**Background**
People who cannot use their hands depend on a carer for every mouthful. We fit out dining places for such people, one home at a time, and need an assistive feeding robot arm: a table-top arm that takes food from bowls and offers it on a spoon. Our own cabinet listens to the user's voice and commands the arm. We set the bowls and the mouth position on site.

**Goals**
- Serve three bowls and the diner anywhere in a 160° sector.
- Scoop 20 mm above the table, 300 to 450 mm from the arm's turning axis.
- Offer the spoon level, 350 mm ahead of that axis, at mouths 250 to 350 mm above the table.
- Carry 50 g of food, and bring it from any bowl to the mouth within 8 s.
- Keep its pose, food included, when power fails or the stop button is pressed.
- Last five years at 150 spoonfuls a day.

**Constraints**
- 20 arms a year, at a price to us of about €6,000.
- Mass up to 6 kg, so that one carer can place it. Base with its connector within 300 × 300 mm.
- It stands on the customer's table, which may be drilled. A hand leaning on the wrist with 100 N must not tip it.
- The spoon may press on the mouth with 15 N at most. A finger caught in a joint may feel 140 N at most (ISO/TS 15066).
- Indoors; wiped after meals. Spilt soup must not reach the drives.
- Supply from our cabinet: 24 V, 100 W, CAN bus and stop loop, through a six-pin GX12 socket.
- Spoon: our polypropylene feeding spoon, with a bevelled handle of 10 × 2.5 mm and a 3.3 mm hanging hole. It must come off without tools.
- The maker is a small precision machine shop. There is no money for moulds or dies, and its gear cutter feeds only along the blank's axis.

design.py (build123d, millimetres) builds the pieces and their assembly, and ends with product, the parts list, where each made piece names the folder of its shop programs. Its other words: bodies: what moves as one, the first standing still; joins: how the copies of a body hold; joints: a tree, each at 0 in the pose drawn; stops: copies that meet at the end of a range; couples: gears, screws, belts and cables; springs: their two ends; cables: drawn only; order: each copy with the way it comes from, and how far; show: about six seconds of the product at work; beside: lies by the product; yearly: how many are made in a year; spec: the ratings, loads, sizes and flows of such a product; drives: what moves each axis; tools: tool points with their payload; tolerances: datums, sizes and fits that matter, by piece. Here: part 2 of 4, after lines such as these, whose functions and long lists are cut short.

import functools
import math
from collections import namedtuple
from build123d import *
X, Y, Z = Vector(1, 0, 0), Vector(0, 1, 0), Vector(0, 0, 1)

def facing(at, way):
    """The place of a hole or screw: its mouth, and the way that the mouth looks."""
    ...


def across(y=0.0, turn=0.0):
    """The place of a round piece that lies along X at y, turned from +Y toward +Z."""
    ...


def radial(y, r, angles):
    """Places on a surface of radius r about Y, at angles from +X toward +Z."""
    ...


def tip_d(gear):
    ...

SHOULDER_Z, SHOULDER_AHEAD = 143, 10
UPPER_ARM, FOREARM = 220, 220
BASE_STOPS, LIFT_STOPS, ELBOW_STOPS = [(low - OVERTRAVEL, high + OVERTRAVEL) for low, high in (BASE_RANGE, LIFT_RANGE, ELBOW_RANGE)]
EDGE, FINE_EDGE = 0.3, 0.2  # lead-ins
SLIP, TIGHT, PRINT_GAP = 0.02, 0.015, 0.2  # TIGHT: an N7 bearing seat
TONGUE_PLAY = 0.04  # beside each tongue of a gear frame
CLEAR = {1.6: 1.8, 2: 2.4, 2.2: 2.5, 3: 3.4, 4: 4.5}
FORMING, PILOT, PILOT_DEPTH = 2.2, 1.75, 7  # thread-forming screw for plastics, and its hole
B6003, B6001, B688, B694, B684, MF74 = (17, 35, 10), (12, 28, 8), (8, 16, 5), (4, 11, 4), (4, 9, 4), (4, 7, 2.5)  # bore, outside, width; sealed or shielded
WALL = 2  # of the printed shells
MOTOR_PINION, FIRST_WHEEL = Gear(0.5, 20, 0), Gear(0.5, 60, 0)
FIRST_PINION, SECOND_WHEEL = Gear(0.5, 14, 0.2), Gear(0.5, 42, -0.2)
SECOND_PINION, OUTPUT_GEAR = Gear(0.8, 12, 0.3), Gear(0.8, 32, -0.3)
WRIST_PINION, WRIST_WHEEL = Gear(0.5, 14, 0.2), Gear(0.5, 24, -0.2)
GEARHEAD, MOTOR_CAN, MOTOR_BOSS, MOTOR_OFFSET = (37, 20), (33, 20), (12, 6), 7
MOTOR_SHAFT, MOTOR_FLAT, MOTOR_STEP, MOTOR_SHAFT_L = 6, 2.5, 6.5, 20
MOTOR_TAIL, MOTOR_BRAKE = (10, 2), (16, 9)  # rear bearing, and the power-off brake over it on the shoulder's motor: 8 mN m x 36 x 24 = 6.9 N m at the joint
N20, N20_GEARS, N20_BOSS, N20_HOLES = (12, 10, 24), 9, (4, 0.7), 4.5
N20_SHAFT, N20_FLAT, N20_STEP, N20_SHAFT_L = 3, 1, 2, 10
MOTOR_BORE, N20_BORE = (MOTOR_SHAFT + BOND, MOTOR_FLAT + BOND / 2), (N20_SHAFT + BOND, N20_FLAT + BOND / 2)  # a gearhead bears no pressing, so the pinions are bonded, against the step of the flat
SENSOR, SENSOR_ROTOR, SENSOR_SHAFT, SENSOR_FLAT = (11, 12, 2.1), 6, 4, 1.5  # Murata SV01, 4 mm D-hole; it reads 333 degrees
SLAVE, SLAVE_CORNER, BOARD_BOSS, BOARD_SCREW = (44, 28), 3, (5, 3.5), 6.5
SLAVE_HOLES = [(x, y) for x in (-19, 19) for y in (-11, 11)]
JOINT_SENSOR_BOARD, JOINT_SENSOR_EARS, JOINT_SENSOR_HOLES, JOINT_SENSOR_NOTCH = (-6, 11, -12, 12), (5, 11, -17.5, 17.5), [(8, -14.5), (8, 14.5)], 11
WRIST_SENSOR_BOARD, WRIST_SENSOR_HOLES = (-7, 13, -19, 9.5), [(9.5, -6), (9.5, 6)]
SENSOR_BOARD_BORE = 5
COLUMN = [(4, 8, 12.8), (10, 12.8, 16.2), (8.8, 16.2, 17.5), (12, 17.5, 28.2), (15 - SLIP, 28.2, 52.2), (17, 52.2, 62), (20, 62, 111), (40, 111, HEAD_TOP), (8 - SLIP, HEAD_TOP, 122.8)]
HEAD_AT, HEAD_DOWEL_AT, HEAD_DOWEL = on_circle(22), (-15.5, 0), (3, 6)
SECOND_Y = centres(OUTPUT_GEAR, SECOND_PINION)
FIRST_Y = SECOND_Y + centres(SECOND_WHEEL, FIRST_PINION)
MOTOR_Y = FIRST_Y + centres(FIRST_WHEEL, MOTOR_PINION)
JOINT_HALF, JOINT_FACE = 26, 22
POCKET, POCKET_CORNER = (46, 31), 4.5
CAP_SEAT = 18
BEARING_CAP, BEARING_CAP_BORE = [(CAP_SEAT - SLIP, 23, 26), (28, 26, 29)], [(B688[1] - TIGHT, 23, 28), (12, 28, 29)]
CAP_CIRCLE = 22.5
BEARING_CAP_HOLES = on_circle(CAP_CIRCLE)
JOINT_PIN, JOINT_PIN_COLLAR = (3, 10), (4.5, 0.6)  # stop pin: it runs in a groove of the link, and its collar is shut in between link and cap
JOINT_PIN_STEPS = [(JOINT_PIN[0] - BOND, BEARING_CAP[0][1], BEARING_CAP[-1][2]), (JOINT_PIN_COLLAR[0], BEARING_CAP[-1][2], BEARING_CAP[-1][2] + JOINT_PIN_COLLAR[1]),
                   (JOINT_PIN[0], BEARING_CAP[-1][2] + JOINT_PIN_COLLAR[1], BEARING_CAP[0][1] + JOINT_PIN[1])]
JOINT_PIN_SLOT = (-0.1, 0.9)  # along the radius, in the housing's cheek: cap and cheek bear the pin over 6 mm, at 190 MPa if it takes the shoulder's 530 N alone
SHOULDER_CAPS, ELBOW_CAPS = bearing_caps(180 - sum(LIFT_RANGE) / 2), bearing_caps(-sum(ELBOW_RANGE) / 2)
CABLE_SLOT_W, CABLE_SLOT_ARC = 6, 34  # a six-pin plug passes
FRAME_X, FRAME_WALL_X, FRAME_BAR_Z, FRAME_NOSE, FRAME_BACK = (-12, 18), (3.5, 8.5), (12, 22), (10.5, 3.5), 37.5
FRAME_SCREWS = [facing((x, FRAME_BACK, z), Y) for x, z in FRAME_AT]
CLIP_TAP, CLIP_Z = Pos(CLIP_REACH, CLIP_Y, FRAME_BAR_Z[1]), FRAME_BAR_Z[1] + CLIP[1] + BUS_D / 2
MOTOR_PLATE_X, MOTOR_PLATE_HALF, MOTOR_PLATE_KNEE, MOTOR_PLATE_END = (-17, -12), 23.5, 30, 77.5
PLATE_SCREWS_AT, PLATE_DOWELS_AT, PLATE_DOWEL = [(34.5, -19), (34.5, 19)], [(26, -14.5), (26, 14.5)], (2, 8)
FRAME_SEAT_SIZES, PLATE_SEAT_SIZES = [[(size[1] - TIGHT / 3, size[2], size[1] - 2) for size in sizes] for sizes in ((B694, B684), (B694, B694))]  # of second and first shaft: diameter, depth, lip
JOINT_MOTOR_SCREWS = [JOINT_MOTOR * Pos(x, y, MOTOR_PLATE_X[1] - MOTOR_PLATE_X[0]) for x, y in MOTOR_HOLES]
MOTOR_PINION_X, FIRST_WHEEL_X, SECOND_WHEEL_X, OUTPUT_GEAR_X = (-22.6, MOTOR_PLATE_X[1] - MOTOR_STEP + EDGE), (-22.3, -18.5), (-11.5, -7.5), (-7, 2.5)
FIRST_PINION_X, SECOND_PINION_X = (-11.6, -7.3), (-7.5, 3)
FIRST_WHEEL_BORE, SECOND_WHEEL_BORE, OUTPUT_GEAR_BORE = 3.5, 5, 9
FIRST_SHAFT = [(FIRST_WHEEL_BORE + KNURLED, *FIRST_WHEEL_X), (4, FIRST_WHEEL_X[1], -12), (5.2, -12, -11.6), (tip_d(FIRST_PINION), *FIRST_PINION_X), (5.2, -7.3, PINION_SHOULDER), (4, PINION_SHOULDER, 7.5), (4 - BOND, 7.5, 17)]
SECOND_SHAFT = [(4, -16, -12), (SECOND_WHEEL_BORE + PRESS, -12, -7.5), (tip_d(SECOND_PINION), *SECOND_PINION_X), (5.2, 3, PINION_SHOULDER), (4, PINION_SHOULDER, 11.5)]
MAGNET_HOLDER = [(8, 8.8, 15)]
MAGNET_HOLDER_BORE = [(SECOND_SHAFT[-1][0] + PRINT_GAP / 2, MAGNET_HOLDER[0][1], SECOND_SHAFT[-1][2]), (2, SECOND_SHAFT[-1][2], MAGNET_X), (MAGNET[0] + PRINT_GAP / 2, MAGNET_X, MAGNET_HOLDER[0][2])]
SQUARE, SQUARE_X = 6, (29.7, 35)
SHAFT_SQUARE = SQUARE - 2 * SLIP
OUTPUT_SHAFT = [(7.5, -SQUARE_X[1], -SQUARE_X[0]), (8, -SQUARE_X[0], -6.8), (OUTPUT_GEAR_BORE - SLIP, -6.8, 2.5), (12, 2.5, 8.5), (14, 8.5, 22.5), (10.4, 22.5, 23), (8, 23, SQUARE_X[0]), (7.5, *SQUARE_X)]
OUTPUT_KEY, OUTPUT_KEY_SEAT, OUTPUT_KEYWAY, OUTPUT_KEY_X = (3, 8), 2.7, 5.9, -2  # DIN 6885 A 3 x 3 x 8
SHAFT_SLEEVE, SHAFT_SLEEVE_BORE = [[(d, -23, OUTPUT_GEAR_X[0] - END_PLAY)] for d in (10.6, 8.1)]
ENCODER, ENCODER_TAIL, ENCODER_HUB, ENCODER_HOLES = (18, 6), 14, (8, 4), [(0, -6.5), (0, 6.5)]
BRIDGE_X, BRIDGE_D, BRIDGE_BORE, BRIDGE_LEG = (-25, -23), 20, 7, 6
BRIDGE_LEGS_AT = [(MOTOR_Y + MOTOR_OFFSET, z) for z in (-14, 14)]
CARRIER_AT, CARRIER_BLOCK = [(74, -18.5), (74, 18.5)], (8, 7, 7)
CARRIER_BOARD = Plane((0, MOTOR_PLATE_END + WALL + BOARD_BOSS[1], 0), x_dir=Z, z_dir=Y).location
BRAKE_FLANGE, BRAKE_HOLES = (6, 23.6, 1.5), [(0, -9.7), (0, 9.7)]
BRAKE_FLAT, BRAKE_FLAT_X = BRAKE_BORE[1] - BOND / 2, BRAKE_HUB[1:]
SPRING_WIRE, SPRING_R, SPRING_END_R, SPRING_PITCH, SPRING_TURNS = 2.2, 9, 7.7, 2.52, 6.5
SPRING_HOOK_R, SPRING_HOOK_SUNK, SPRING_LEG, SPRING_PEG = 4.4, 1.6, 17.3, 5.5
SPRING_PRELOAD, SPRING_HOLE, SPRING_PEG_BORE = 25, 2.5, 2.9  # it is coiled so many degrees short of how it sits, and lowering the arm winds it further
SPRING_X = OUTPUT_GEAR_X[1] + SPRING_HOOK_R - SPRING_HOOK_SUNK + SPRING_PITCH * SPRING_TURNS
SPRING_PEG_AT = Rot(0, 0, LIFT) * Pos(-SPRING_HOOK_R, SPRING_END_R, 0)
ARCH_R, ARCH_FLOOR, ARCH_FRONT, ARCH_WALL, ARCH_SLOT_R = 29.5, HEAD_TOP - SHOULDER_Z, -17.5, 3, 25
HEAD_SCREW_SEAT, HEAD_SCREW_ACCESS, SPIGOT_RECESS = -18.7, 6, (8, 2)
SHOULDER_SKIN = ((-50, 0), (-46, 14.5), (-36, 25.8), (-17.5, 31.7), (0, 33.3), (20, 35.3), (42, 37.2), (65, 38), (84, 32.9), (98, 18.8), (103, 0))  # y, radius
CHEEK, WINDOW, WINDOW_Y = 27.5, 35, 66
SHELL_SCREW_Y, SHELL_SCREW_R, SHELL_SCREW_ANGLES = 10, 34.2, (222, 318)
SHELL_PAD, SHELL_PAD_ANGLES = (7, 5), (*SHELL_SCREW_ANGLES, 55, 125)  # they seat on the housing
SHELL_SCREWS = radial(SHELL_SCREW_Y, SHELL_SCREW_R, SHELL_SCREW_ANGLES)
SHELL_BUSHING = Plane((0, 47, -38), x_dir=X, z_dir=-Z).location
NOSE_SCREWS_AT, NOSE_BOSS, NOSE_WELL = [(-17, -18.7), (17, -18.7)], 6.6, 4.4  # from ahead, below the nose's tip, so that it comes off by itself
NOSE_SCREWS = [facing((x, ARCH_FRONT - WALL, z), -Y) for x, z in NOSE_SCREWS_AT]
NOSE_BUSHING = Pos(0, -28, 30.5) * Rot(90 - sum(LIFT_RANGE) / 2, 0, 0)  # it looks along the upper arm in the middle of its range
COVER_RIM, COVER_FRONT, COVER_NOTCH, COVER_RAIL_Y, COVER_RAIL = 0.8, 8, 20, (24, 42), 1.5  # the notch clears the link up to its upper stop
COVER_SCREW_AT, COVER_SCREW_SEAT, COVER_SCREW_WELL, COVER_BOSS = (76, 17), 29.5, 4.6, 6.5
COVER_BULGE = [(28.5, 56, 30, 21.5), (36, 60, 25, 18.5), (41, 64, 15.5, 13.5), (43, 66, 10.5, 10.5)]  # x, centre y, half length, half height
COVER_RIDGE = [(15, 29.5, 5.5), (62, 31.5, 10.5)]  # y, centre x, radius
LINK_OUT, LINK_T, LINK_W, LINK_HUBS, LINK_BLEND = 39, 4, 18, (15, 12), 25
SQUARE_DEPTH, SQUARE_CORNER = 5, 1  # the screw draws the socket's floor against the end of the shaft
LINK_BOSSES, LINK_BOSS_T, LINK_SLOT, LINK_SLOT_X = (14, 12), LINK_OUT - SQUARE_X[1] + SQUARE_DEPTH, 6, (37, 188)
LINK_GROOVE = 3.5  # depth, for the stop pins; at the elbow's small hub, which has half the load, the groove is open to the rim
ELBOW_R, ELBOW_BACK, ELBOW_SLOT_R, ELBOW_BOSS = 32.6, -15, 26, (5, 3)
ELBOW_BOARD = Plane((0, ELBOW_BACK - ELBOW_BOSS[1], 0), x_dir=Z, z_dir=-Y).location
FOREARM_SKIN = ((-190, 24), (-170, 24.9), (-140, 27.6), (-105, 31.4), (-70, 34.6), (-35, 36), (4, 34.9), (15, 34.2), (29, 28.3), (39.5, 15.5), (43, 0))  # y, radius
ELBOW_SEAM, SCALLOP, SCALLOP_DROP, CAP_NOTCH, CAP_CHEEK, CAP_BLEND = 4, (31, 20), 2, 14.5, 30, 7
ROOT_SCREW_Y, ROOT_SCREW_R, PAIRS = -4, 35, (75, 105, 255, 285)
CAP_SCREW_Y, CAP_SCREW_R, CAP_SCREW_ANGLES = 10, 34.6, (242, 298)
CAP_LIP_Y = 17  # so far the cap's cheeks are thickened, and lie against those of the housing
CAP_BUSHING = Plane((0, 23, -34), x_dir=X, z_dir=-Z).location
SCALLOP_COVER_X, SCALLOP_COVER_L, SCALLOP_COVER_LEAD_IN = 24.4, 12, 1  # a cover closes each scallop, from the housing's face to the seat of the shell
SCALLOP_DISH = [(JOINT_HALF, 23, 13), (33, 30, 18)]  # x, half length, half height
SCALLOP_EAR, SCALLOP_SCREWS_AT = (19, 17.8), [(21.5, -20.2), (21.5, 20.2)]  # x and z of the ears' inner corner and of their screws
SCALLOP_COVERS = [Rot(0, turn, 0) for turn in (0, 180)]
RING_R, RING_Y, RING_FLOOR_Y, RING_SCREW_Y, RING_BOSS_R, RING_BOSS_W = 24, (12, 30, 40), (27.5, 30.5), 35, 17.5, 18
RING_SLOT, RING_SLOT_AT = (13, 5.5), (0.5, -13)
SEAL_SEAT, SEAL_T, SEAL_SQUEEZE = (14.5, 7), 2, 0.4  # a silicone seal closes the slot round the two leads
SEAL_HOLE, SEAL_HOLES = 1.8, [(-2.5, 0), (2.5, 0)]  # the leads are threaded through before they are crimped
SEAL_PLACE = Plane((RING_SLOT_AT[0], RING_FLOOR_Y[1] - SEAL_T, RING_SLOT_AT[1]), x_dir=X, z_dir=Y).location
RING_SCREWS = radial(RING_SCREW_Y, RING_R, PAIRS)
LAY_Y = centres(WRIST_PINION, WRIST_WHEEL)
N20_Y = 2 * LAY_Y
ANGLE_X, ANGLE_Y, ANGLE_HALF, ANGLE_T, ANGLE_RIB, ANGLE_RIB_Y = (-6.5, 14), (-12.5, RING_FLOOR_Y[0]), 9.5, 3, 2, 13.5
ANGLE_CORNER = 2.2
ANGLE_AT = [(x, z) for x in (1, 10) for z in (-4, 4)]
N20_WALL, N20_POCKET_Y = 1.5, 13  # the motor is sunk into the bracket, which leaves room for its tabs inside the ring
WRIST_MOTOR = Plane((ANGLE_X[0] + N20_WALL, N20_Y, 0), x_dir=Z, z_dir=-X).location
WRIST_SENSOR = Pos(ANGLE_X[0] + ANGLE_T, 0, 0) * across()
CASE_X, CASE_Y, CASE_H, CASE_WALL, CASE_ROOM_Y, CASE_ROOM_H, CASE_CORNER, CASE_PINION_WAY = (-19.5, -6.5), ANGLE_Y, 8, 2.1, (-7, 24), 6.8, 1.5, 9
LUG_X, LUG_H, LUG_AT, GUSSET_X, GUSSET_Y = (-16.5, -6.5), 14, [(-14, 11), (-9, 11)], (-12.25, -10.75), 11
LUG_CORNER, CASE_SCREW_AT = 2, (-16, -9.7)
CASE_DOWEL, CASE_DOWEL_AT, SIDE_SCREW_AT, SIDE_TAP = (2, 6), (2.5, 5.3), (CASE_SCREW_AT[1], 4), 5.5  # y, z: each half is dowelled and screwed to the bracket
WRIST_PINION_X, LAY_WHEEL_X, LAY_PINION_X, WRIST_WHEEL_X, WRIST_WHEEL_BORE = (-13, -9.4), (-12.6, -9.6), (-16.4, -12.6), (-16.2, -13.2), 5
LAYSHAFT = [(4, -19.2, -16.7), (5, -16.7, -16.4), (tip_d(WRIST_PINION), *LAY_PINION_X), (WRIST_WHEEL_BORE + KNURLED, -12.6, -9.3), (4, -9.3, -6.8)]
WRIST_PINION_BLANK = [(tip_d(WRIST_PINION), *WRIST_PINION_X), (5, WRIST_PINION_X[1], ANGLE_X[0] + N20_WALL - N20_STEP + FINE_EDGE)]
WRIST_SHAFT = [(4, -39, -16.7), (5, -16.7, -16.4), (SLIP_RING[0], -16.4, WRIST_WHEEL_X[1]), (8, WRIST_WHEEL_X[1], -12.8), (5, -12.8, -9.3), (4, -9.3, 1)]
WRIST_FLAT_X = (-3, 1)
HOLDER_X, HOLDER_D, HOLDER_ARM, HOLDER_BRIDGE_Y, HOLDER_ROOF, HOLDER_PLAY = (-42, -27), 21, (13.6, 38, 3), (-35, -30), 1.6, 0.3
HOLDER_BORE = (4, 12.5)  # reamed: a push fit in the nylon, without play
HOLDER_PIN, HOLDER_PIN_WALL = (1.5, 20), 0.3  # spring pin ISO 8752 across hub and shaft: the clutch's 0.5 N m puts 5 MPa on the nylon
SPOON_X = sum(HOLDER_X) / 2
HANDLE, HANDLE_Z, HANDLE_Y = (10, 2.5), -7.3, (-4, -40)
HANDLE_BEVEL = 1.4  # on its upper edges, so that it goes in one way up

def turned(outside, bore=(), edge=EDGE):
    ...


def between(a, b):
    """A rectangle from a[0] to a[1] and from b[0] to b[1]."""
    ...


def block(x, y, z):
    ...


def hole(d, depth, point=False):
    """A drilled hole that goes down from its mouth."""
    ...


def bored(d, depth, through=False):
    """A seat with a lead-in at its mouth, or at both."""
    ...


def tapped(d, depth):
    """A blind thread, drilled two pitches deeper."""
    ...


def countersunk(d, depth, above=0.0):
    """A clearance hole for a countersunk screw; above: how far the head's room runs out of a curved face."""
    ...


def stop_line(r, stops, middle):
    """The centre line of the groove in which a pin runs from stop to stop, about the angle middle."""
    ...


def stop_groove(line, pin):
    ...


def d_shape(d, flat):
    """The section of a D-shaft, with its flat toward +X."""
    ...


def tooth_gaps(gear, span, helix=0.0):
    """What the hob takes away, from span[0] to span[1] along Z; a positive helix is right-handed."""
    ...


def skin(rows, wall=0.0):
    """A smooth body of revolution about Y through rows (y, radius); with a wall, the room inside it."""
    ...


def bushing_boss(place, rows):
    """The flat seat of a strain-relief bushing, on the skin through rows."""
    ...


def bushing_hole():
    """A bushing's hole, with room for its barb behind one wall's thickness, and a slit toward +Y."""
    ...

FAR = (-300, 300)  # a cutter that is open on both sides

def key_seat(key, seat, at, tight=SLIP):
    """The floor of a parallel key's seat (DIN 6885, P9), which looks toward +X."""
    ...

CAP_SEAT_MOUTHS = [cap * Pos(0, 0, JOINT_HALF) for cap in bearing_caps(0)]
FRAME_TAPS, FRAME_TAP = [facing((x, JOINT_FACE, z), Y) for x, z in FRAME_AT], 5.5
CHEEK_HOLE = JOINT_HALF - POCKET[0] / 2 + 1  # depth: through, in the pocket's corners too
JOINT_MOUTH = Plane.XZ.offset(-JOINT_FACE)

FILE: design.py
def on_cheeks(caps, spots):
    """Places on a housing's cheeks, under these caps."""
    return [cap * Pos(x, y, JOINT_HALF) for cap in caps for x, y in spots]


def pin_slot_line(cap):
    """The centre line of the slot that bears a stop pin under its cap."""
    return cap * Edge.make_line(*[(CAP_CIRCLE / 2 + end, 0, JOINT_HALF) for end in JOINT_PIN_SLOT])


def pin_slot(cap):
    with BuildSketch(Plane(cap).offset(JOINT_HALF)) as sketch:
        with Locations((CAP_CIRCLE / 2 + sum(JOINT_PIN_SLOT) / 2, 0)):
            SlotCenterToCenter(JOINT_PIN_SLOT[1] - JOINT_PIN_SLOT[0], JOINT_PIN[0])
    return sketch.sketch


def slot_line(r, angle):
    return Edge.make_circle(r, start_angle=angle - CABLE_SLOT_ARC / 2, end_angle=angle + CABLE_SLOT_ARC / 2)


def cable_slots(r, angles):
    with BuildSketch(JOINT_MOUTH) as sketch:
        for angle in angles:
            SlotArc(slot_line(r, angle), CABLE_SLOT_W)
    return sketch.sketch


def joint_pocket():
    with BuildSketch(JOINT_MOUTH) as sketch:
        RectangleRounded(*POCKET, POCKET_CORNER)
    return sketch.sketch


def joint_outline(r, floor):
    with BuildSketch(JOINT_MOUTH) as sketch:
        Circle(r)
        add(between((-JOINT_HALF, JOINT_HALF), (floor, 2 * r)), mode=Mode.INTERSECT)
    return sketch.sketch


HEAD_SCREWS = [Pos(x, SHOULDER_AHEAD + y, HEAD_SCREW_SEAT) for x, y in HEAD_AT]
SPIGOT_HOLE = facing((0, SHOULDER_AHEAD, ARCH_FLOOR), -Z)
ARCH_DOWEL = facing((HEAD_DOWEL_AT[0], SHOULDER_AHEAD, ARCH_FLOOR), -Z)
SPRING_ANCHOR = facing((SPRING_X, ARCH_FRONT, -SPRING_R), -Y)
SHELL_TAPS, SHELL_TAP = radial(SHELL_SCREW_Y, ARCH_R, SHELL_SCREW_ANGLES), 7.5
NOSE_TAPS, NOSE_TAP = [facing((x, ARCH_FRONT, z), -Y) for x, z in NOSE_SCREWS_AT], 4.5


def make_shoulder_housing():
    length, floor = JOINT_FACE - ARCH_FRONT, -POCKET[1] / 2 - ARCH_FLOOR
    with BuildPart() as housing:
        extrude(joint_outline(ARCH_R, ARCH_FLOOR), length, dir=-Y)
        extrude(joint_pocket(), length - ARCH_WALL, dir=-Y, mode=Mode.SUBTRACT)
        chamfer(housing.faces().sort_by(Axis.Y)[-1].inner_wires()[0].edges(), EDGE)
        extrude(cable_slots(ARCH_SLOT_R, [90]), length, dir=-Y, mode=Mode.SUBTRACT)
        with Locations(CAP_SEAT_MOUTHS[1]):
            add(bored(CAP_SEAT, 2 * JOINT_HALF, through=True), mode=Mode.SUBTRACT)
        with Locations(*on_cheeks(SHOULDER_CAPS, BEARING_CAP_HOLES)):
            add(hole(2, CHEEK_HOLE), mode=Mode.SUBTRACT)
        for cap in SHOULDER_CAPS:
            extrude(pin_slot(cap), -CHEEK_HOLE, mode=Mode.SUBTRACT)
        with Locations(*FRAME_TAPS):
            add(tapped(3, FRAME_TAP), mode=Mode.SUBTRACT)
        with Locations(*HEAD_SCREWS):
            add(hole(CLEAR[3], floor), mode=Mode.SUBTRACT)
            Cylinder(HEAD_SCREW_ACCESS / 2, 2 * ARCH_R, align=(Align.CENTER, Align.CENTER, Align.MIN), mode=Mode.SUBTRACT)
        with Locations(SPIGOT_HOLE):
            add(bored(*SPIGOT_RECESS), mode=Mode.SUBTRACT)
        with Locations(ARCH_DOWEL):
            add(bored(HEAD_DOWEL[0], floor), mode=Mode.SUBTRACT)
        with Locations(*NOSE_TAPS):
            add(tapped(2, NOSE_TAP), mode=Mode.SUBTRACT)
        with Locations(SPRING_ANCHOR):
            add(hole(SPRING_HOLE, ARCH_WALL), mode=Mode.SUBTRACT)
        with Locations(*SHELL_TAPS):
            add(hole(2, SHELL_TAP), mode=Mode.SUBTRACT)
    return housing.part


ELBOW_RIM_TAPS, ELBOW_RIM_TAP = radial(-ROOT_SCREW_Y, ELBOW_R, PAIRS), 6
ELBOW_CAP_TAPS, ELBOW_CAP_TAP = radial(-CAP_SCREW_Y, ELBOW_R, CAP_SCREW_ANGLES), 4.7
ELBOW_BOARD_TAPS, ELBOW_BOARD_TAP = [ELBOW_BOARD * Pos(x, y) for x, y in SLAVE_HOLES], 4.2
SCALLOP_TAPS, SCALLOP_TAP = [cover * facing((x, JOINT_FACE, z), Y) for cover in SCALLOP_COVERS for x, z in SCALLOP_SCREWS_AT], 5


def make_elbow_housing():
    length = JOINT_FACE - ELBOW_BACK
    with BuildPart() as housing:
        extrude(joint_outline(ELBOW_R, -2 * ELBOW_R), length, dir=-Y)
        extrude(joint_pocket(), length, dir=-Y, mode=Mode.SUBTRACT)
        chamfer(housing.faces().sort_by(Axis.Y)[-1].inner_wires()[0].edges(), EDGE)
        extrude(cable_slots(ELBOW_SLOT_R, [90, 270]), length, dir=-Y, mode=Mode.SUBTRACT)
        with BuildSketch(Plane(ELBOW_BOARD)):
            with Locations(*SLAVE_HOLES):
                Circle(ELBOW_BOSS[0] / 2)
        extrude(amount=-ELBOW_BOSS[1])
        with Locations(CAP_SEAT_MOUTHS[1]):
            add(bored(CAP_SEAT, 2 * JOINT_HALF, through=True), mode=Mode.SUBTRACT)
        with Locations(*on_cheeks(ELBOW_CAPS, BEARING_CAP_HOLES)):
            add(hole(2, CHEEK_HOLE), mode=Mode.SUBTRACT)
        for cap in ELBOW_CAPS:
            extrude(pin_slot(cap), -CHEEK_HOLE, mode=Mode.SUBTRACT)
        with Locations(*FRAME_TAPS):
            add(tapped(3, FRAME_TAP), mode=Mode.SUBTRACT)
        with Locations(*ELBOW_BOARD_TAPS):
            add(tapped(2, ELBOW_BOARD_TAP), mode=Mode.SUBTRACT)
        with Locations(*SCALLOP_TAPS):
            add(tapped(2, SCALLOP_TAP), mode=Mode.SUBTRACT)
        with Locations(*ELBOW_RIM_TAPS):
            add(hole(2, ELBOW_RIM_TAP), mode=Mode.SUBTRACT)
        with Locations(*ELBOW_CAP_TAPS):
            add(tapped(2, ELBOW_CAP_TAP), mode=Mode.SUBTRACT)
    return housing.part


def frame_outline():
    (nose_y, nose_z), top = FRAME_NOSE, FRAME_BAR_Z[1]
    with BuildSketch(Plane.YZ.offset(FRAME_X[0])) as sketch:
        Polygon((nose_y, -nose_z), (JOINT_FACE, -top), (FRAME_BACK, -top), (FRAME_BACK, top), (JOINT_FACE, top), (nose_y, nose_z), align=None)
    return sketch.sketch


FRAME_SEATS = [facing((FRAME_WALL_X[0], y, 0), -X) for y in (SECOND_Y, FIRST_Y)]
CLIP_TAP_DEPTH = 5
FRAME_END_TAPS, FRAME_END_TAP = [facing((FRAME_X[0], y, z), -X) for y, z in PLATE_SCREWS_AT], 6
FRAME_DOWELS, FRAME_DOWEL_HOLE = [facing((FRAME_X[0], y, z), -X) for y, z in PLATE_DOWELS_AT], 6
TONGUE_Z = POCKET[1] / 2 - TONGUE_PLAY
JOINT_SENSOR_TAPS, JOINT_SENSOR_TAP = [facing((FRAME_X[1], SECOND_Y + y, z), X) for y, z in JOINT_SENSOR_HOLES], 4
BRAKE_TAPS = [facing((FRAME_WALL_X[1], FIRST_Y + y, z), X) for y, z in BRAKE_HOLES]


def make_gear_frame():
    """A bearing wall between two bars; their tongues pilot in the housing's pocket."""
    wall = FRAME_WALL_X[1] - FRAME_WALL_X[0]
    with BuildPart() as frame:
        extrude(frame_outline(), FRAME_X[1] - FRAME_X[0], dir=X)
        for x in ((FRAME_X[0], FRAME_WALL_X[0]), (FRAME_WALL_X[1], FRAME_X[1])):
            add(block(x, FAR, (-FRAME_BAR_Z[0], FRAME_BAR_Z[0])), mode=Mode.SUBTRACT)
        for side in (-1, 1):
            add(block(FAR, (0, JOINT_FACE), (side * TONGUE_Z, side * FRAME_BAR_Z[1])), mode=Mode.SUBTRACT)
        for seat, (d, depth, lip) in zip(FRAME_SEATS, FRAME_SEAT_SIZES):
            with Locations(seat):
                add([bored(d, depth), hole(lip, wall)], mode=Mode.SUBTRACT)
        with Locations(CLIP_TAP):
            add(tapped(3, CLIP_TAP_DEPTH), mode=Mode.SUBTRACT)
        with Locations(*JOINT_SENSOR_TAPS):
            add(tapped(2, JOINT_SENSOR_TAP), mode=Mode.SUBTRACT)
        with Locations(*BRAKE_TAPS):
            add(hole(2, wall), mode=Mode.SUBTRACT)
        with Locations(*FRAME_SCREWS):
            add(hole(CLEAR[3], FRAME_BACK - JOINT_FACE), mode=Mode.SUBTRACT)
        with Locations(*FRAME_END_TAPS):
            add(tapped(3, FRAME_END_TAP), mode=Mode.SUBTRACT)
        with Locations(*FRAME_DOWELS):
            add(hole(PLATE_DOWEL[0], FRAME_DOWEL_HOLE, point=True), mode=Mode.SUBTRACT)
    return frame.part


def motor_plate_outline():
    (nose_y, nose_z), top = FRAME_NOSE, MOTOR_PLATE_HALF
    with BuildSketch(Plane.YZ.offset(MOTOR_PLATE_X[0])) as sketch:
        Polygon((nose_y, -nose_z), (MOTOR_PLATE_KNEE, -top), (MOTOR_PLATE_END, -top), (MOTOR_PLATE_END, top), (MOTOR_PLATE_KNEE, top), (nose_y, nose_z), align=None)
        fillet(sketch.vertices(), 1)
    return sketch.sketch


def on_motor_plate(spots, side=0):
    """Places on the outer (0) or inner (1) face of the motor plate."""
    return [facing((MOTOR_PLATE_X[side], y, z), X if side else -X) for y, z in spots]


PLATE_SEATS = on_motor_plate([(SECOND_Y, 0), (FIRST_Y, 0)], 1)


def make_motor_plate():
    thickness = MOTOR_PLATE_X[1] - MOTOR_PLATE_X[0]
    with BuildPart() as plate:
        extrude(motor_plate_outline(), thickness, dir=X)
        for seat, (d, depth, lip) in zip(PLATE_SEATS, PLATE_SEAT_SIZES):
            with Locations(seat):
                add([bored(d, depth), hole(lip, thickness)], mode=Mode.SUBTRACT)
        with Locations(*JOINT_MOTOR_SCREWS, *on_motor_plate(PLATE_SCREWS_AT)):
            add(countersunk(3, thickness), mode=Mode.SUBTRACT)
        with Locations(*on_motor_plate([(MOTOR_Y, 0)], 1)):
            add(bored(MOTOR_BOSS[0], thickness), mode=Mode.SUBTRACT)
        with Locations(*on_motor_plate(PLATE_DOWELS_AT, 1)):
            add(bored(PLATE_DOWEL[0], thickness), mode=Mode.SUBTRACT)
        for spots, d in ((BRIDGE_LEGS_AT, 2), (CARRIER_AT, CLEAR[FORMING])):
            with Locations(*on_motor_plate(spots)):
                add(hole(d, thickness), mode=Mode.SUBTRACT)
    return plate.part


def blank(gear, span, bore):
    return [(tip_d(gear), *span)], [(bore, *span)] if bore else []


def d_lead_in(d, edge):
    """The countersink of a D-bore: a lead-in, and the seat for the step of the shaft's flat."""
    return Solid.make_cone(d / 2 + edge, 0, d / 2 + edge, Plane((0, 0, 0), z_dir=-Z))


def make_motor_pinion():
    with BuildPart() as pinion:
        revolve(turned(*blank(MOTOR_PINION, MOTOR_PINION_X, 0), FINE_EDGE), Axis.Z)
        add(tooth_gaps(MOTOR_PINION, MOTOR_PINION_X), mode=Mode.SUBTRACT)
        extrude(d_shape(*MOTOR_BORE), FAR[1], both=True, mode=Mode.SUBTRACT)
        with Locations((0, 0, MOTOR_PINION_X[1])):
            add(d_lead_in(MOTOR_SHAFT, EDGE), mode=Mode.SUBTRACT)
    return pinion.part


def make_first_wheel():
    with BuildPart() as wheel:
        revolve(turned(*blank(FIRST_WHEEL, FIRST_WHEEL_X, FIRST_WHEEL_BORE), FINE_EDGE), Axis.Z)
        add(tooth_gaps(FIRST_WHEEL, FIRST_WHEEL_X), mode=Mode.SUBTRACT)
    return wheel.part


def make_first_shaft():
    with BuildPart() as shaft:
        revolve(turned(FIRST_SHAFT, edge=FINE_EDGE), Axis.Z)
        add(tooth_gaps(FIRST_PINION, FIRST_PINION_X), mode=Mode.SUBTRACT)
        add(block((BRAKE_FLAT, FAR[1]), FAR, BRAKE_FLAT_X), mode=Mode.SUBTRACT)
    return shaft.part


def make_second_wheel():
    with BuildPart() as wheel:
        revolve(turned(*blank(SECOND_WHEEL, SECOND_WHEEL_X, SECOND_WHEEL_BORE), FINE_EDGE), Axis.Z)
        add(tooth_gaps(SECOND_WHEEL, SECOND_WHEEL_X), mode=Mode.SUBTRACT)
    return wheel.part


def make_second_shaft():
    with BuildPart() as shaft:
        revolve(turned(SECOND_SHAFT, edge=FINE_EDGE), Axis.Z)
        add(tooth_gaps(SECOND_PINION, SECOND_PINION_X), mode=Mode.SUBTRACT)
    return shaft.part


def make_magnet_holder():
    """It keeps the sensor's magnet on the axis of the second shaft, and off its steel."""
    with BuildPart() as holder:
        revolve(turned(MAGNET_HOLDER, MAGNET_HOLDER_BORE), Axis.Z)
    return holder.part


SPRING_PEG_HOLE = SPRING_PEG_AT * Pos(0, 0, OUTPUT_GEAR_X[1])


def make_output_gear():
    with BuildPart() as gear:
        revolve(turned(*blank(OUTPUT_GEAR, OUTPUT_GEAR_X, OUTPUT_GEAR_BORE), FINE_EDGE), Axis.Z)
        add(tooth_gaps(OUTPUT_GEAR, OUTPUT_GEAR_X), mode=Mode.SUBTRACT)
        add(block((0, OUTPUT_KEYWAY), (-OUTPUT_KEY[0] / 2, OUTPUT_KEY[0] / 2), OUTPUT_GEAR_X), mode=Mode.SUBTRACT)
        with Locations(SPRING_PEG_HOLE):
            add(hole(SPRING_PEG_BORE, OUTPUT_GEAR_X[1] - OUTPUT_GEAR_X[0]), mode=Mode.SUBTRACT)
    return gear.part


SHAFT_END_TAPS, SHAFT_END_TAP = [facing(side * Z * SQUARE_X[1], side * Z) for side in (-1, 1)], 7


def make_output_shaft():
    with BuildPart() as shaft:
        revolve(turned(OUTPUT_SHAFT), Axis.Z)
        extrude(key_seat(OUTPUT_KEY, OUTPUT_KEY_SEAT, OUTPUT_KEY_X), OUTPUT_KEY[0], mode=Mode.SUBTRACT)
        with BuildSketch(*[Plane(end) for end in SHAFT_END_TAPS]):
            Circle(SQUARE)
            Rectangle(SHAFT_SQUARE, SHAFT_SQUARE, mode=Mode.SUBTRACT)
        extrude(amount=SQUARE_X[0] - SQUARE_X[1], mode=Mode.SUBTRACT)
        with Locations(*SHAFT_END_TAPS):
            add(tapped(3, SHAFT_END_TAP), mode=Mode.SUBTRACT)
    return shaft.part


def make_shaft_sleeve():
    with BuildPart() as sleeve:
        revolve(turned(SHAFT_SLEEVE, SHAFT_SLEEVE_BORE, FINE_EDGE), Axis.Z)
    return sleeve.part


BEARING_CAP_SCREWS = [Pos(x, y, BEARING_CAP[-1][2]) for x, y in BEARING_CAP_HOLES]
JOINT_PIN_MOUTH = Pos(CAP_CIRCLE / 2, 0, BEARING_CAP[-1][2])


def make_bearing_cap():
    with BuildPart() as cap:
        revolve(turned(BEARING_CAP, BEARING_CAP_BORE, FINE_EDGE), Axis.Z)
        with Locations(*BEARING_CAP_SCREWS):
            add(countersunk(2, BEARING_CAP[-1][2] - JOINT_HALF), mode=Mode.SUBTRACT)
        with Locations(JOINT_PIN_MOUTH):
            add(bored(JOINT_PIN[0], BEARING_CAP[-1][2] - JOINT_HALF), mode=Mode.SUBTRACT)
    return cap.part


def make_joint_stop_pin():
    with BuildPart() as pin:
        revolve(turned(JOINT_PIN_STEPS, edge=FINE_EDGE), Axis.Z)
    return pin.part


BRIDGE_SCREWS = [facing((BRIDGE_X[0], y, z), -X) for y, z in BRIDGE_LEGS_AT]
ENCODER_SCREWS = [facing((BRIDGE_X[1], MOTOR_Y + y, z), X) for y, z in ENCODER_HOLES]


def make_encoder_bracket():
    thickness, height = BRIDGE_X[1] - BRIDGE_X[0], MOTOR_PLATE_X[0] - BRIDGE_X[0]
    top = Plane.YZ.offset(BRIDGE_X[0])
    with BuildPart() as bracket:
        with BuildSketch(top):
            with Locations((MOTOR_Y, 0)):
                Circle(BRIDGE_D / 2)
            add(between((MOTOR_Y + MOTOR_OFFSET - BRIDGE_LEG / 3, MOTOR_Y + MOTOR_OFFSET + BRIDGE_LEG / 3), [z for _, z in BRIDGE_LEGS_AT]))
            with Locations((MOTOR_Y, 0)):
                Circle(BRIDGE_BORE / 2, mode=Mode.SUBTRACT)
        extrude(amount=thickness)
        with BuildSketch(top):
            with Locations(*BRIDGE_LEGS_AT):
                Circle(BRIDGE_LEG / 2)
        extrude(amount=height)
        with Locations(*BRIDGE_SCREWS):
            add(countersunk(2, height), mode=Mode.SUBTRACT)
        with Locations(*ENCODER_SCREWS):
            add(countersunk(2, thickness), mode=Mode.SUBTRACT)
    return bracket.part


def make_board_carrier():
    length, depth, height = CARRIER_BLOCK
    with BuildPart() as carrier:
        with BuildSketch(Plane(CARRIER_BOARD).offset(-BOARD_BOSS[1])):
            RectangleRounded(*SLAVE, 1)
            RectangleRounded(SLAVE[0] / 2, SLAVE[1] / 2, SLAVE_CORNER, mode=Mode.SUBTRACT)
        extrude(amount=-WALL)
        with BuildSketch(Plane(CARRIER_BOARD)):
            with Locations(*SLAVE_HOLES):
                Circle(BOARD_BOSS[0] / 2)
        extrude(amount=-BOARD_BOSS[1])
        for _, z in CARRIER_AT:
            add(block((MOTOR_PLATE_X[1], MOTOR_PLATE_X[1] + length), (MOTOR_PLATE_END - depth, MOTOR_PLATE_END), (z - height / 2, z + height / 2)))
        with Locations(*[CARRIER_BOARD * Pos(x, y) for x, y in SLAVE_HOLES]):
            add(hole(PILOT, BOARD_BOSS[1] + WALL), mode=Mode.SUBTRACT)
        with Locations(*[facing((MOTOR_PLATE_X[1], y, z), -X) for y, z in CARRIER_AT]):
            add(hole(PILOT, length), mode=Mode.SUBTRACT)
    return carrier.part


def spring_path():
    """Left-hand coils along -Z, by half turns, the last one tighter: a straight leg for the housing's front wall, and a peg for the output gear."""
    radii = [SPRING_R] * round(2 * SPRING_TURNS - 1) + [(SPRING_R + SPRING_END_R) / 2]
    top = Plane((0, 0, SPRING_X), x_dir=-Y, z_dir=-Z).location
    coils = [Pos(0, r - SPRING_R, -k * SPRING_PITCH / 2) * Rot(0, 0, 180 * k) * top * Edge.make_helix(SPRING_PITCH, SPRING_PITCH / 2, r, lefthand=True) for k, r in enumerate(radii)]
    start, end = coils[0] @ 0, coils[-1] @ 1
    knee = end - (X + Z) * SPRING_HOOK_R
    return [Edge.make_line(start - X * SPRING_LEG, start), *coils, Edge.make_tangent_arc(end, -X, knee), Edge.make_line(knee, knee - Z * SPRING_PEG)]


def make_balance_spring():
    *wound, peg = spring_path()
    with BuildPart() as spring:
        for run, heading in [(run, X) for run in wound] + [(peg, Z)]:
            with BuildSketch(Plane(run @ 0, z_dir=heading)):
                Circle(SPRING_WIRE / 2)
            sweep(path=run, is_frenet=run.geom_type != GeomType.LINE)
    return spring.part

# ================================================================ Shoulder covers


def window(half_height):
    """The opening in each cheek of the shoulder shell, open toward the nose."""
    with BuildSketch(Plane.YZ) as sketch:
        add(between((FAR[0], WINDOW_Y), (-half_height, half_height)))
        with Locations((WINDOW_Y, 0)):
            Circle(half_height)
    return sketch.sketch


@functools.cache
def shoulder_hull():
    """Shell and nose in one, with flat cheeks."""
    with BuildPart() as room:
        add(skin(SHOULDER_SKIN, WALL))
        add(block((WALL - CHEEK, CHEEK - WALL), FAR, FAR), mode=Mode.INTERSECT)
    with BuildPart() as hull:
        add(skin(SHOULDER_SKIN))
        add(block((-CHEEK, CHEEK), FAR, FAR), mode=Mode.INTERSECT)
        add(room.part, mode=Mode.SUBTRACT)
    return hull.part


def make_shoulder_shell():
    with BuildPart() as shell:
        add(shoulder_hull())
        split(bisect_by=Plane.XZ.offset(-ARCH_FRONT), keep=Keep.BOTTOM)
        with Locations(*radial(SHELL_SCREW_Y, SHELL_SCREW_R - 1, SHELL_PAD_ANGLES)):
            add(hole(*SHELL_PAD))
        extrude(joint_outline(ARCH_R + PRINT_GAP / 4, ARCH_FLOOR - 2 * WALL), 2 * JOINT_FACE, dir=-Y, mode=Mode.SUBTRACT)
        extrude(window(WINDOW / 2), FAR[1], both=True, mode=Mode.SUBTRACT)
        for side in (-1, 1):
            with Locations(facing((side * CHEEK, *COVER_SCREW_AT), side * X)):
                add(hole(COVER_BOSS, PILOT_DEPTH))
                add(hole(PILOT, PILOT_DEPTH), mode=Mode.SUBTRACT)
        with BuildSketch(Plane.XY.offset(-WINDOW / 2)):
            SlotArc(Edge.make_line((0, FAR[0]), (0, SHOULDER_AHEAD)), COLUMN[-2][0] + 1)
        extrude(amount=FAR[0], mode=Mode.SUBTRACT)
        add(bushing_boss(SHELL_BUSHING, SHOULDER_SKIN))
        with Locations(SHELL_BUSHING):
            add(bushing_hole(), mode=Mode.SUBTRACT)
        with Locations(*SHELL_SCREWS):
            add(countersunk(2, 6, above=1), mode=Mode.SUBTRACT)
    return shell.part


def make_shoulder_nose():
    seam = Plane.XZ.offset(-ARCH_FRONT)
    with BuildPart() as bosses:
        with BuildSketch(seam):
            with Locations(*NOSE_SCREWS_AT):
                Circle(NOSE_BOSS / 2)
        extrude(amount=2 * ARCH_R)
        add(skin(SHOULDER_SKIN, WALL / 2), mode=Mode.INTERSECT)
    with BuildPart() as nose:
        add(shoulder_hull())
        split(bisect_by=seam, keep=Keep.TOP)
        add([bosses.part, bushing_boss(NOSE_BUSHING, SHOULDER_SKIN)])
        with Locations(*NOSE_SCREWS):
            add(hole(CLEAR[2], WALL), mode=Mode.SUBTRACT)
            Cylinder(NOSE_WELL / 2, ARCH_R, align=(Align.CENTER, Align.CENTER, Align.MIN), mode=Mode.SUBTRACT)
        with Locations(NOSE_BUSHING):
            add(bushing_hole(), mode=Mode.SUBTRACT)
    return nose.part


@functools.cache
def make_right_side_cover():
    rim = Plane.YZ.offset(CHEEK)
    inner = WINDOW / 2 - PRINT_GAP - COVER_RAIL
    with BuildPart() as room:
        add(Pos(COVER_RIM, 0, 0) * skin(SHOULDER_SKIN, WALL))
        with BuildSketch(Plane.YZ):
            add(Plane.YZ.to_local_coords(window(inner).face()))
            with Locations((MOTOR_Y + MOTOR_OFFSET, 0)):
                Circle(MOTOR_CAN[0] / 2 + 1)
        extrude(amount=FAR[1], mode=Mode.INTERSECT)
        with Locations(Pos(0, WINDOW_Y - 2, 0) * across() * Pos(0, 0, CHEEK + 4)):
            Cone(inner - 1, 8, COVER_BULGE[-1][0] - WALL - CHEEK - 4, align=(Align.CENTER, Align.CENTER, Align.MIN))
        with BuildSketch(rim):
            with Locations((MOTOR_Y + MOTOR_OFFSET, 0)):
                Circle(MOTOR_BRAKE[0] / 2 + 1)
        extrude(amount=MOTOR_PLATE_X[1] + GEARHEAD[1] + MOTOR_CAN[1] + MOTOR_BRAKE[1] + 1 - CHEEK)
    with BuildPart() as cover:
        add(Pos(COVER_RIM, 0, 0) * skin(SHOULDER_SKIN))
        add(block((CHEEK + COVER_RIM, FAR[1]), FAR, FAR), mode=Mode.INTERSECT)
        extrude(cover.faces().filter_by(GeomType.PLANE).sort_by(SortBy.AREA)[-1], COVER_RIM, dir=-X)
        for x, y, length, height in COVER_BULGE:
            with BuildSketch(Plane.YZ.offset(x)):
                with Locations((y, 0)):
                    Ellipse(length, height)
        loft()
        for y, x, r in COVER_RIDGE:
            with BuildSketch(Plane.XZ.offset(-y)):
                with Locations((x, 0)):
                    Circle(r)
        loft()
        split(bisect_by=rim)
        add(room.part, mode=Mode.SUBTRACT)
        with BuildSketch(rim):
            Circle(COVER_NOTCH)
            add(between((FAR[0], COVER_FRONT), FAR))
        extrude(amount=FAR[1], mode=Mode.SUBTRACT)
        for side in (-1, 1):
            add(block((CHEEK - WALL, CHEEK), COVER_RAIL_Y, (side * inner, side * (inner + COVER_RAIL))))
        with Locations(facing((COVER_SCREW_SEAT, *COVER_SCREW_AT), X)):
            add(hole(CLEAR[FORMING], 2 * WALL), mode=Mode.SUBTRACT)
            Cylinder(COVER_SCREW_WELL / 2, CHEEK, align=(Align.CENTER, Align.CENTER, Align.MIN), mode=Mode.SUBTRACT)
    return cover.part


def make_left_side_cover():
    with BuildPart() as cover:
        add(make_right_side_cover())
        mirror(about=Plane.YZ, mode=Mode.REPLACE)
    return cover.part


# ================================================================ Upper arm and forearm

LINK_ENDS = [(0, 0), (UPPER_ARM, 0)]
LINK_SCREWS = [facing((x, y, 0), -Z) for x, y in LINK_ENDS]
LINK_STOP_LINES = [Pos(*end, LINK_BOSS_T) * stop_line(CAP_CIRCLE / 2, stops, middle) for end, stops, middle in zip(LINK_ENDS, (LIFT_STOPS, ELBOW_STOPS), (0, 180))]


def link_outline():
    with BuildSketch() as sketch:
        add(between((0, UPPER_ARM), (-LINK_W / 2, LINK_W / 2)))
        for end, r in zip(LINK_ENDS, LINK_HUBS):
            with Locations(end):
                Circle(r)
        fillet([v for v in sketch.vertices() if abs(abs(v.Y) - LINK_W / 2) < 0.01], LINK_BLEND)
        with Locations((sum(LINK_SLOT_X) / 2, 0)):
            SlotOverall(LINK_SLOT_X[1] - LINK_SLOT_X[0], LINK_SLOT, mode=Mode.SUBTRACT)
    return sketch.sketch


def link_squares():
    with BuildSketch(Plane.XY.offset(LINK_BOSS_T)) as sketch:
        with Locations(*LINK_ENDS):
            RectangleRounded(SQUARE, SQUARE, SQUARE_CORNER)
    return sketch.sketch


def make_arm_link():
    with BuildPart() as link:
        extrude(link_outline(), LINK_T, dir=Z)
        with BuildSketch():
            for end, r in zip(LINK_ENDS, LINK_BOSSES):
                with Locations(end):
                    Circle(r)
        extrude(amount=LINK_BOSS_T)
        extrude(link_squares(), SQUARE_DEPTH, dir=-Z, mode=Mode.SUBTRACT)
        chamfer([edge for boss in link.faces().group_by(Axis.Z)[-1] for edge in boss.inner_wires()[0].edges()], EDGE)
        for line in LINK_STOP_LINES:
            extrude(stop_groove(line, JOINT_PIN), LINK_GROOVE, dir=-Z, mode=Mode.SUBTRACT)
        with Locations(*LINK_SCREWS):
            add(countersunk(3, LINK_BOSS_T), mode=Mode.SUBTRACT)
    return link.part


ROOT_SCREWS = radial(ROOT_SCREW_Y, ROOT_SCREW_R, PAIRS)
CAP_SCREWS = radial(CAP_SCREW_Y, CAP_SCREW_R, CAP_SCREW_ANGLES)


def tube(outer, inner, y):
    """A ring about Y, from y[0] to y[1]."""
    with BuildPart() as ring:
        revolve(between((inner, outer), y), Axis.Y)
    return ring.part


def make_forearm_shell():
    seat = ELBOW_R + PRINT_GAP
    with BuildPart() as shell:
        add(skin(FOREARM_SKIN))
        add(skin(FOREARM_SKIN, WALL), mode=Mode.SUBTRACT)
        add(tube(seat + 1.5, seat, (-JOINT_FACE - SCALLOP_COVER_L, ELBOW_SEAM + 1)))
        add(tube(RING_R - WALL + PRINT_GAP / 2, 0, (-FOREARM, RING_Y[2] + 1 - FOREARM)), mode=Mode.SUBTRACT)
        split(bisect_by=Plane.XZ.offset(-ELBOW_SEAM), keep=Keep.TOP)
        with BuildSketch(Plane.YZ):
            with Locations((0, -SCALLOP_DROP)):
                Ellipse(*SCALLOP)
        extrude(amount=FAR[1], both=True, mode=Mode.SUBTRACT)
        with Locations(*ROOT_SCREWS):
            add(countersunk(2, 2 * WALL, above=1), mode=Mode.SUBTRACT)
        with Locations(*[Pos(0, -FOREARM, 0) * screw for screw in RING_SCREWS]):
            add(countersunk(FORMING, 2 * WALL, above=1), mode=Mode.SUBTRACT)
    return shell.part


def make_elbow_cap():
    with BuildPart() as room:
        add(skin(FOREARM_SKIN, WALL))
        add(tube(ELBOW_R + PRINT_GAP, 0, (0, -ELBOW_BACK + PRINT_GAP)))
        add(block((WALL - CAP_CHEEK, CAP_CHEEK - WALL), FAR, FAR), mode=Mode.INTERSECT)
        for side in (-1, 1):
            add(block((side * (JOINT_HALF + PRINT_GAP), side * CAP_CHEEK), (FAR[0], CAP_LIP_Y), FAR), mode=Mode.SUBTRACT)
    with BuildPart() as cap:
        add(skin(FOREARM_SKIN))
        add(block((-CAP_CHEEK, CAP_CHEEK), (ELBOW_SEAM, FAR[1]), FAR), mode=Mode.INTERSECT)
        fillet(cap.faces().filter_by(Axis.X).edges().filter_by(GeomType.LINE, reverse=True), CAP_BLEND)
        add(room.part, mode=Mode.SUBTRACT)
        with BuildSketch(Plane.YZ):
            Circle(CAP_NOTCH)
        extrude(amount=FAR[1], both=True, mode=Mode.SUBTRACT)
        add(bushing_boss(CAP_BUSHING, FOREARM_SKIN))
        with Locations(CAP_BUSHING):
            add(bushing_hole(), mode=Mode.SUBTRACT)
        with Locations(*CAP_SCREWS):
            add(countersunk(2, 2 * WALL, above=1), mode=Mode.SUBTRACT)
    return cap.part


def make_scallop_cover():
    """It carries the housing's round on under the shell, and is dished to follow the scallop."""
    with BuildPart() as cover:
        with BuildSketch(JOINT_MOUTH):
            Circle(ELBOW_R)
            add(between((SCALLOP_COVER_X, FAR[1]), FAR), mode=Mode.INTERSECT)
        extrude(amount=-SCALLOP_COVER_L)
        chamfer(cover.edges().filter_by(GeomType.CIRCLE).sort_by(Axis.Y)[-1], SCALLOP_COVER_LEAD_IN)
        with BuildSketch(JOINT_MOUTH):
            for side in (-1, 1):
                add(between((SCALLOP_EAR[0], SCALLOP_COVER_X), (side * SCALLOP_EAR[1], side * ELBOW_R)))
            Circle(ELBOW_R, mode=Mode.INTERSECT)
            with Locations(*SCALLOP_SCREWS_AT):
                Circle(CLEAR[2] / 2, mode=Mode.SUBTRACT)
        extrude(amount=-WALL)
        for x, length, height in SCALLOP_DISH:
            with BuildSketch(Plane.YZ.offset(x)):
                Ellipse(length, height)
        loft(mode=Mode.SUBTRACT)
    return cover.part


# ================================================================ Wrist

FLOOR_AT = ANGLE_AT + [(x, side * z) for side in (1, -1) for x, z in LUG_AT]
FLOOR_SCREWS = [facing((x, RING_FLOOR_Y[1], z), Y) for x, z in FLOOR_AT]


def make_wrist_ring():
    spigot = RING_R - WALL - PRINT_GAP / 2
    with BuildPart() as ring:
        add(tube(RING_R, RING_R - WALL, RING_Y[:2]))
        add(tube(RING_R - WALL, 0, (RING_FLOOR_Y[0], RING_Y[1])))
        add(tube(spigot, 0, RING_Y[1:]))
        chamfer(ring.edges().sort_by(Axis.Y)[-1], 0.5)
        with BuildSketch(Plane.XZ.offset(-RING_Y[2])):
            Circle(spigot - WALL)
            Rectangle(RING_BOSS_W, 2 * RING_R, mode=Mode.SUBTRACT)
            Circle(RING_BOSS_R)
        extrude(amount=RING_Y[2] - RING_FLOOR_Y[1], mode=Mode.SUBTRACT)
        with BuildSketch(Plane.XZ.offset(-RING_FLOOR_Y[1])):
            with Locations(RING_SLOT_AT):
                SlotOverall(*RING_SLOT)
            with Locations(*FLOOR_AT):
                Circle(CLEAR[2] / 2)
        extrude(amount=RING_FLOOR_Y[1] - RING_FLOOR_Y[0], mode=Mode.SUBTRACT)
        with BuildSketch(Plane(SEAL_PLACE)):
            SlotOverall(*SEAL_SEAT)
        extrude(amount=SEAL_T, mode=Mode.SUBTRACT)
        with Locations(*RING_SCREWS):
            add(hole(PILOT, RING_R - RING_BOSS_R + 0.5), mode=Mode.SUBTRACT)
    return ring.part


def seal_outline():
    with BuildSketch() as sketch:
        SlotOverall(*[size + 2 * SEAL_SQUEEZE for size in SEAL_SEAT])
    return sketch.sketch


def make_lead_seal():
    with BuildPart() as seal:
        extrude(seal_outline(), SEAL_T, dir=Z)
        with Locations(*SEAL_HOLES):
            Hole(SEAL_HOLE / 2)
    return seal.part


ANGLE_TAPS = [facing((x, ANGLE_Y[1], z), Y) for x, z in ANGLE_AT]
N20_SCREWS = [WRIST_MOTOR * Pos(x, 0, N20_WALL) for x in (-N20_HOLES, N20_HOLES)]
N20_PILOT = facing(WRIST_MOTOR.position, X)
ANGLE_DOWELS, SIDE_SCREWS = [[facing((ANGLE_X[0] + ANGLE_T, y, side * z), X) for side in (1, -1)] for y, z in (CASE_DOWEL_AT, SIDE_SCREW_AT)]
WRIST_SENSOR_TAPS = [WRIST_SENSOR * Pos(x, y) for x, y in WRIST_SENSOR_HOLES]


def angle_plan():
    """The wrist bracket seen from above, with its rib."""
    leg, foot = ANGLE_X[0] + ANGLE_T, ANGLE_Y[1] - ANGLE_T
    with BuildSketch(Plane.XY.offset(-ANGLE_HALF)) as sketch:
        Polygon((ANGLE_X[0], ANGLE_Y[0]), (leg, ANGLE_Y[0]), (leg, ANGLE_RIB_Y), (ANGLE_X[1], foot), (ANGLE_X[1], ANGLE_Y[1]), (ANGLE_X[0], ANGLE_Y[1]), align=None)
    return sketch.sketch


def angle_room():
    """The room for motor and sensor beside the bracket's leg; it is open ahead and below."""
    with BuildSketch(Plane.YZ.offset(ANGLE_X[0] + ANGLE_T)) as sketch:
        add(between((ANGLE_Y[0] - 2 * ANGLE_T, ANGLE_Y[1] - ANGLE_T), (-ANGLE_HALF - 2 * ANGLE_T, ANGLE_HALF - ANGLE_RIB)))
        fillet(sketch.vertices(), ANGLE_CORNER)  # round inside corner
    return sketch.sketch


def motor_pocket():
    half = ANGLE_HALF - ANGLE_RIB
    with BuildSketch(Plane.YZ.offset(ANGLE_X[0] + N20_WALL)) as sketch:
        add(between((N20_POCKET_Y, ANGLE_Y[1] - ANGLE_T), (-half, half)))
        fillet(sketch.vertices(), ANGLE_CORNER)
    return sketch.sketch


def make_wrist_bracket():
    with BuildPart() as bracket:
        extrude(angle_plan(), 2 * ANGLE_HALF, dir=Z)
        extrude(angle_room(), ANGLE_X[1] - ANGLE_X[0], dir=X, mode=Mode.SUBTRACT)
        extrude(motor_pocket(), ANGLE_T - N20_WALL, dir=X, mode=Mode.SUBTRACT)
        with Locations(N20_PILOT):
            add(bored(N20_BOSS[0], N20_WALL), mode=Mode.SUBTRACT)
        with Locations(*N20_SCREWS):
            add(countersunk(1.6, N20_WALL), mode=Mode.SUBTRACT)
        with Locations(*ANGLE_DOWELS):
            add(bored(CASE_DOWEL[0], ANGLE_T), mode=Mode.SUBTRACT)
        with Locations(*SIDE_SCREWS):
            add(countersunk(2, ANGLE_T), mode=Mode.SUBTRACT)
        with Locations(WRIST_SENSOR):
            add(hole(SENSOR_BOARD_BORE, ANGLE_T), mode=Mode.SUBTRACT)
        with Locations(*ANGLE_TAPS, *WRIST_SENSOR_TAPS):
            add(hole(2, ANGLE_T), mode=Mode.SUBTRACT)
    return bracket.part


CASE_SCREW = Pos(*CASE_SCREW_AT, CASE_H)
CASE_SEATS = [facing((CASE_X[1], y, 0), X) for y in (0, LAY_Y)]
CASE_WAY = facing((CASE_X[1], N20_Y, 0), X)
LUG_T = CASE_Y[1] - CASE_ROOM_Y[1]


def case_room():
    with BuildSketch() as sketch:
        add(between((CASE_X[0] + CASE_WALL, CASE_X[1] - CASE_WALL), CASE_ROOM_Y))
        fillet(sketch.vertices(), CASE_CORNER)
    return sketch.sketch


@functools.cache
def case_half():
    """Half of the wrist's gear case, split through the shafts, with its lug and gusset."""
    with BuildPart() as half:
        add(block(CASE_X, CASE_Y, (0, CASE_H)))
        add(block(LUG_X, (CASE_ROOM_Y[1], CASE_Y[1]), (CASE_H, LUG_H)))
        fillet(half.edges().filter_by(Axis.Y).group_by(Axis.Z)[-1].sort_by(Axis.X)[0], LUG_CORNER)
        with BuildSketch(Plane.YZ.offset(GUSSET_X[0])):
            Polygon((GUSSET_Y, CASE_H), (CASE_ROOM_Y[1], CASE_H), (CASE_ROOM_Y[1], LUG_H), align=None)
        extrude(amount=GUSSET_X[1] - GUSSET_X[0], dir=X)
        extrude(case_room(), CASE_ROOM_H, dir=Z, mode=Mode.SUBTRACT)
        with Locations(*CASE_SEATS):
            add(hole(MF74[1], CASE_X[1] - CASE_X[0]), mode=Mode.SUBTRACT)
        with Locations(CASE_WAY):
            add(hole(CASE_PINION_WAY, 2 * CASE_WALL), mode=Mode.SUBTRACT)
        with Locations(*[facing((x, CASE_Y[1], z), Y) for x, z in LUG_AT]):
            add(hole(2, LUG_T), mode=Mode.SUBTRACT)
        with Locations(facing((CASE_X[1], *CASE_DOWEL_AT), X)):
            add(bored(CASE_DOWEL[0], CASE_WALL), mode=Mode.SUBTRACT)
        with Locations(facing((CASE_X[1], *SIDE_SCREW_AT), X)):
            add(tapped(2, SIDE_TAP), mode=Mode.SUBTRACT)
    return half.part


def make_upper_gear_case():
    with BuildPart() as case:
        add(case_half())
        with Locations(CASE_SCREW):
            add(countersunk(2, CASE_H), mode=Mode.SUBTRACT)
    return case.part


def make_lower_gear_case():
    with BuildPart() as case:
        add(case_half())
        mirror(about=Plane.XY, mode=Mode.REPLACE)
        with Locations(CASE_SCREW_AT):
            add(hole(2, CASE_H), mode=Mode.SUBTRACT)
    return case.part


def make_wrist_pinion():
    with BuildPart() as pinion:
        revolve(turned(WRIST_PINION_BLANK, edge=FINE_EDGE), Axis.Z)
        add(tooth_gaps(WRIST_PINION, WRIST_PINION_X), mode=Mode.SUBTRACT)
        extrude(d_shape(*N20_BORE), FAR[1], both=True, mode=Mode.SUBTRACT)
        with Locations((0, 0, WRIST_PINION_BLANK[-1][2])):
            add(d_lead_in(N20_SHAFT, FINE_EDGE), mode=Mode.SUBTRACT)
    return pinion.part


def make_wrist_wheel(bore=WRIST_WHEEL_BORE):
    with BuildPart() as wheel:
        revolve(turned(*blank(WRIST_WHEEL, WRIST_WHEEL_X, bore), FINE_EDGE), Axis.Z)
        add(tooth_gaps(WRIST_WHEEL, WRIST_WHEEL_X), mode=Mode.SUBTRACT)
    return wheel.part


def make_wrist_layshaft():
    with BuildPart() as shaft:
        revolve(turned(LAYSHAFT, edge=FINE_EDGE), Axis.Z)
        add(tooth_gaps(WRIST_PINION, LAY_PINION_X), mode=Mode.SUBTRACT)
    return shaft.part


SHAFT_PIN_MOUTH = facing((HOLDER_BORE[0] / 2, 0, SPOON_X), X)


def make_wrist_shaft():
    with BuildPart() as shaft:
        revolve(turned(WRIST_SHAFT, edge=FINE_EDGE), Axis.Z)
        add(block((SENSOR_FLAT, SENSOR_SHAFT), FAR, WRIST_FLAT_X), mode=Mode.SUBTRACT)
        with Locations(SHAFT_PIN_MOUTH):
            add(hole(HOLDER_PIN[0], HOLDER_BORE[0]), mode=Mode.SUBTRACT)
    return shaft.part


HOLDER_MOUTH = facing((HOLDER_X[1], 0, 0), X)
HOLDER_PIN_MOUTHS = [facing((SPOON_X, side * HOLDER_D / 2, 0), side * Y) for side in (-1, 1)]


def handle_section(y=HANDLE_Y[0], play=0.0, flare=0.0):
    """The spoon's handle at y; with play, its way in the holder, where only the bevels touch; with flare, the mouth of that way."""
    half, floor, top = HANDLE[0] / 2 + play, HANDLE_Z - play, HANDLE_Z + HANDLE[1] + play + flare
    bevel = HANDLE_BEVEL + 2 * play
    corners = [(half, floor), (half, top - bevel), (half - bevel, top)]
    with BuildSketch(Plane.XZ.offset(-y)) as sketch:
        Polygon(*[(SPOON_X + x, z) for x, z in corners], *[(SPOON_X - x, z) for x, z in corners[::-1]], align=None)
    return sketch.sketch
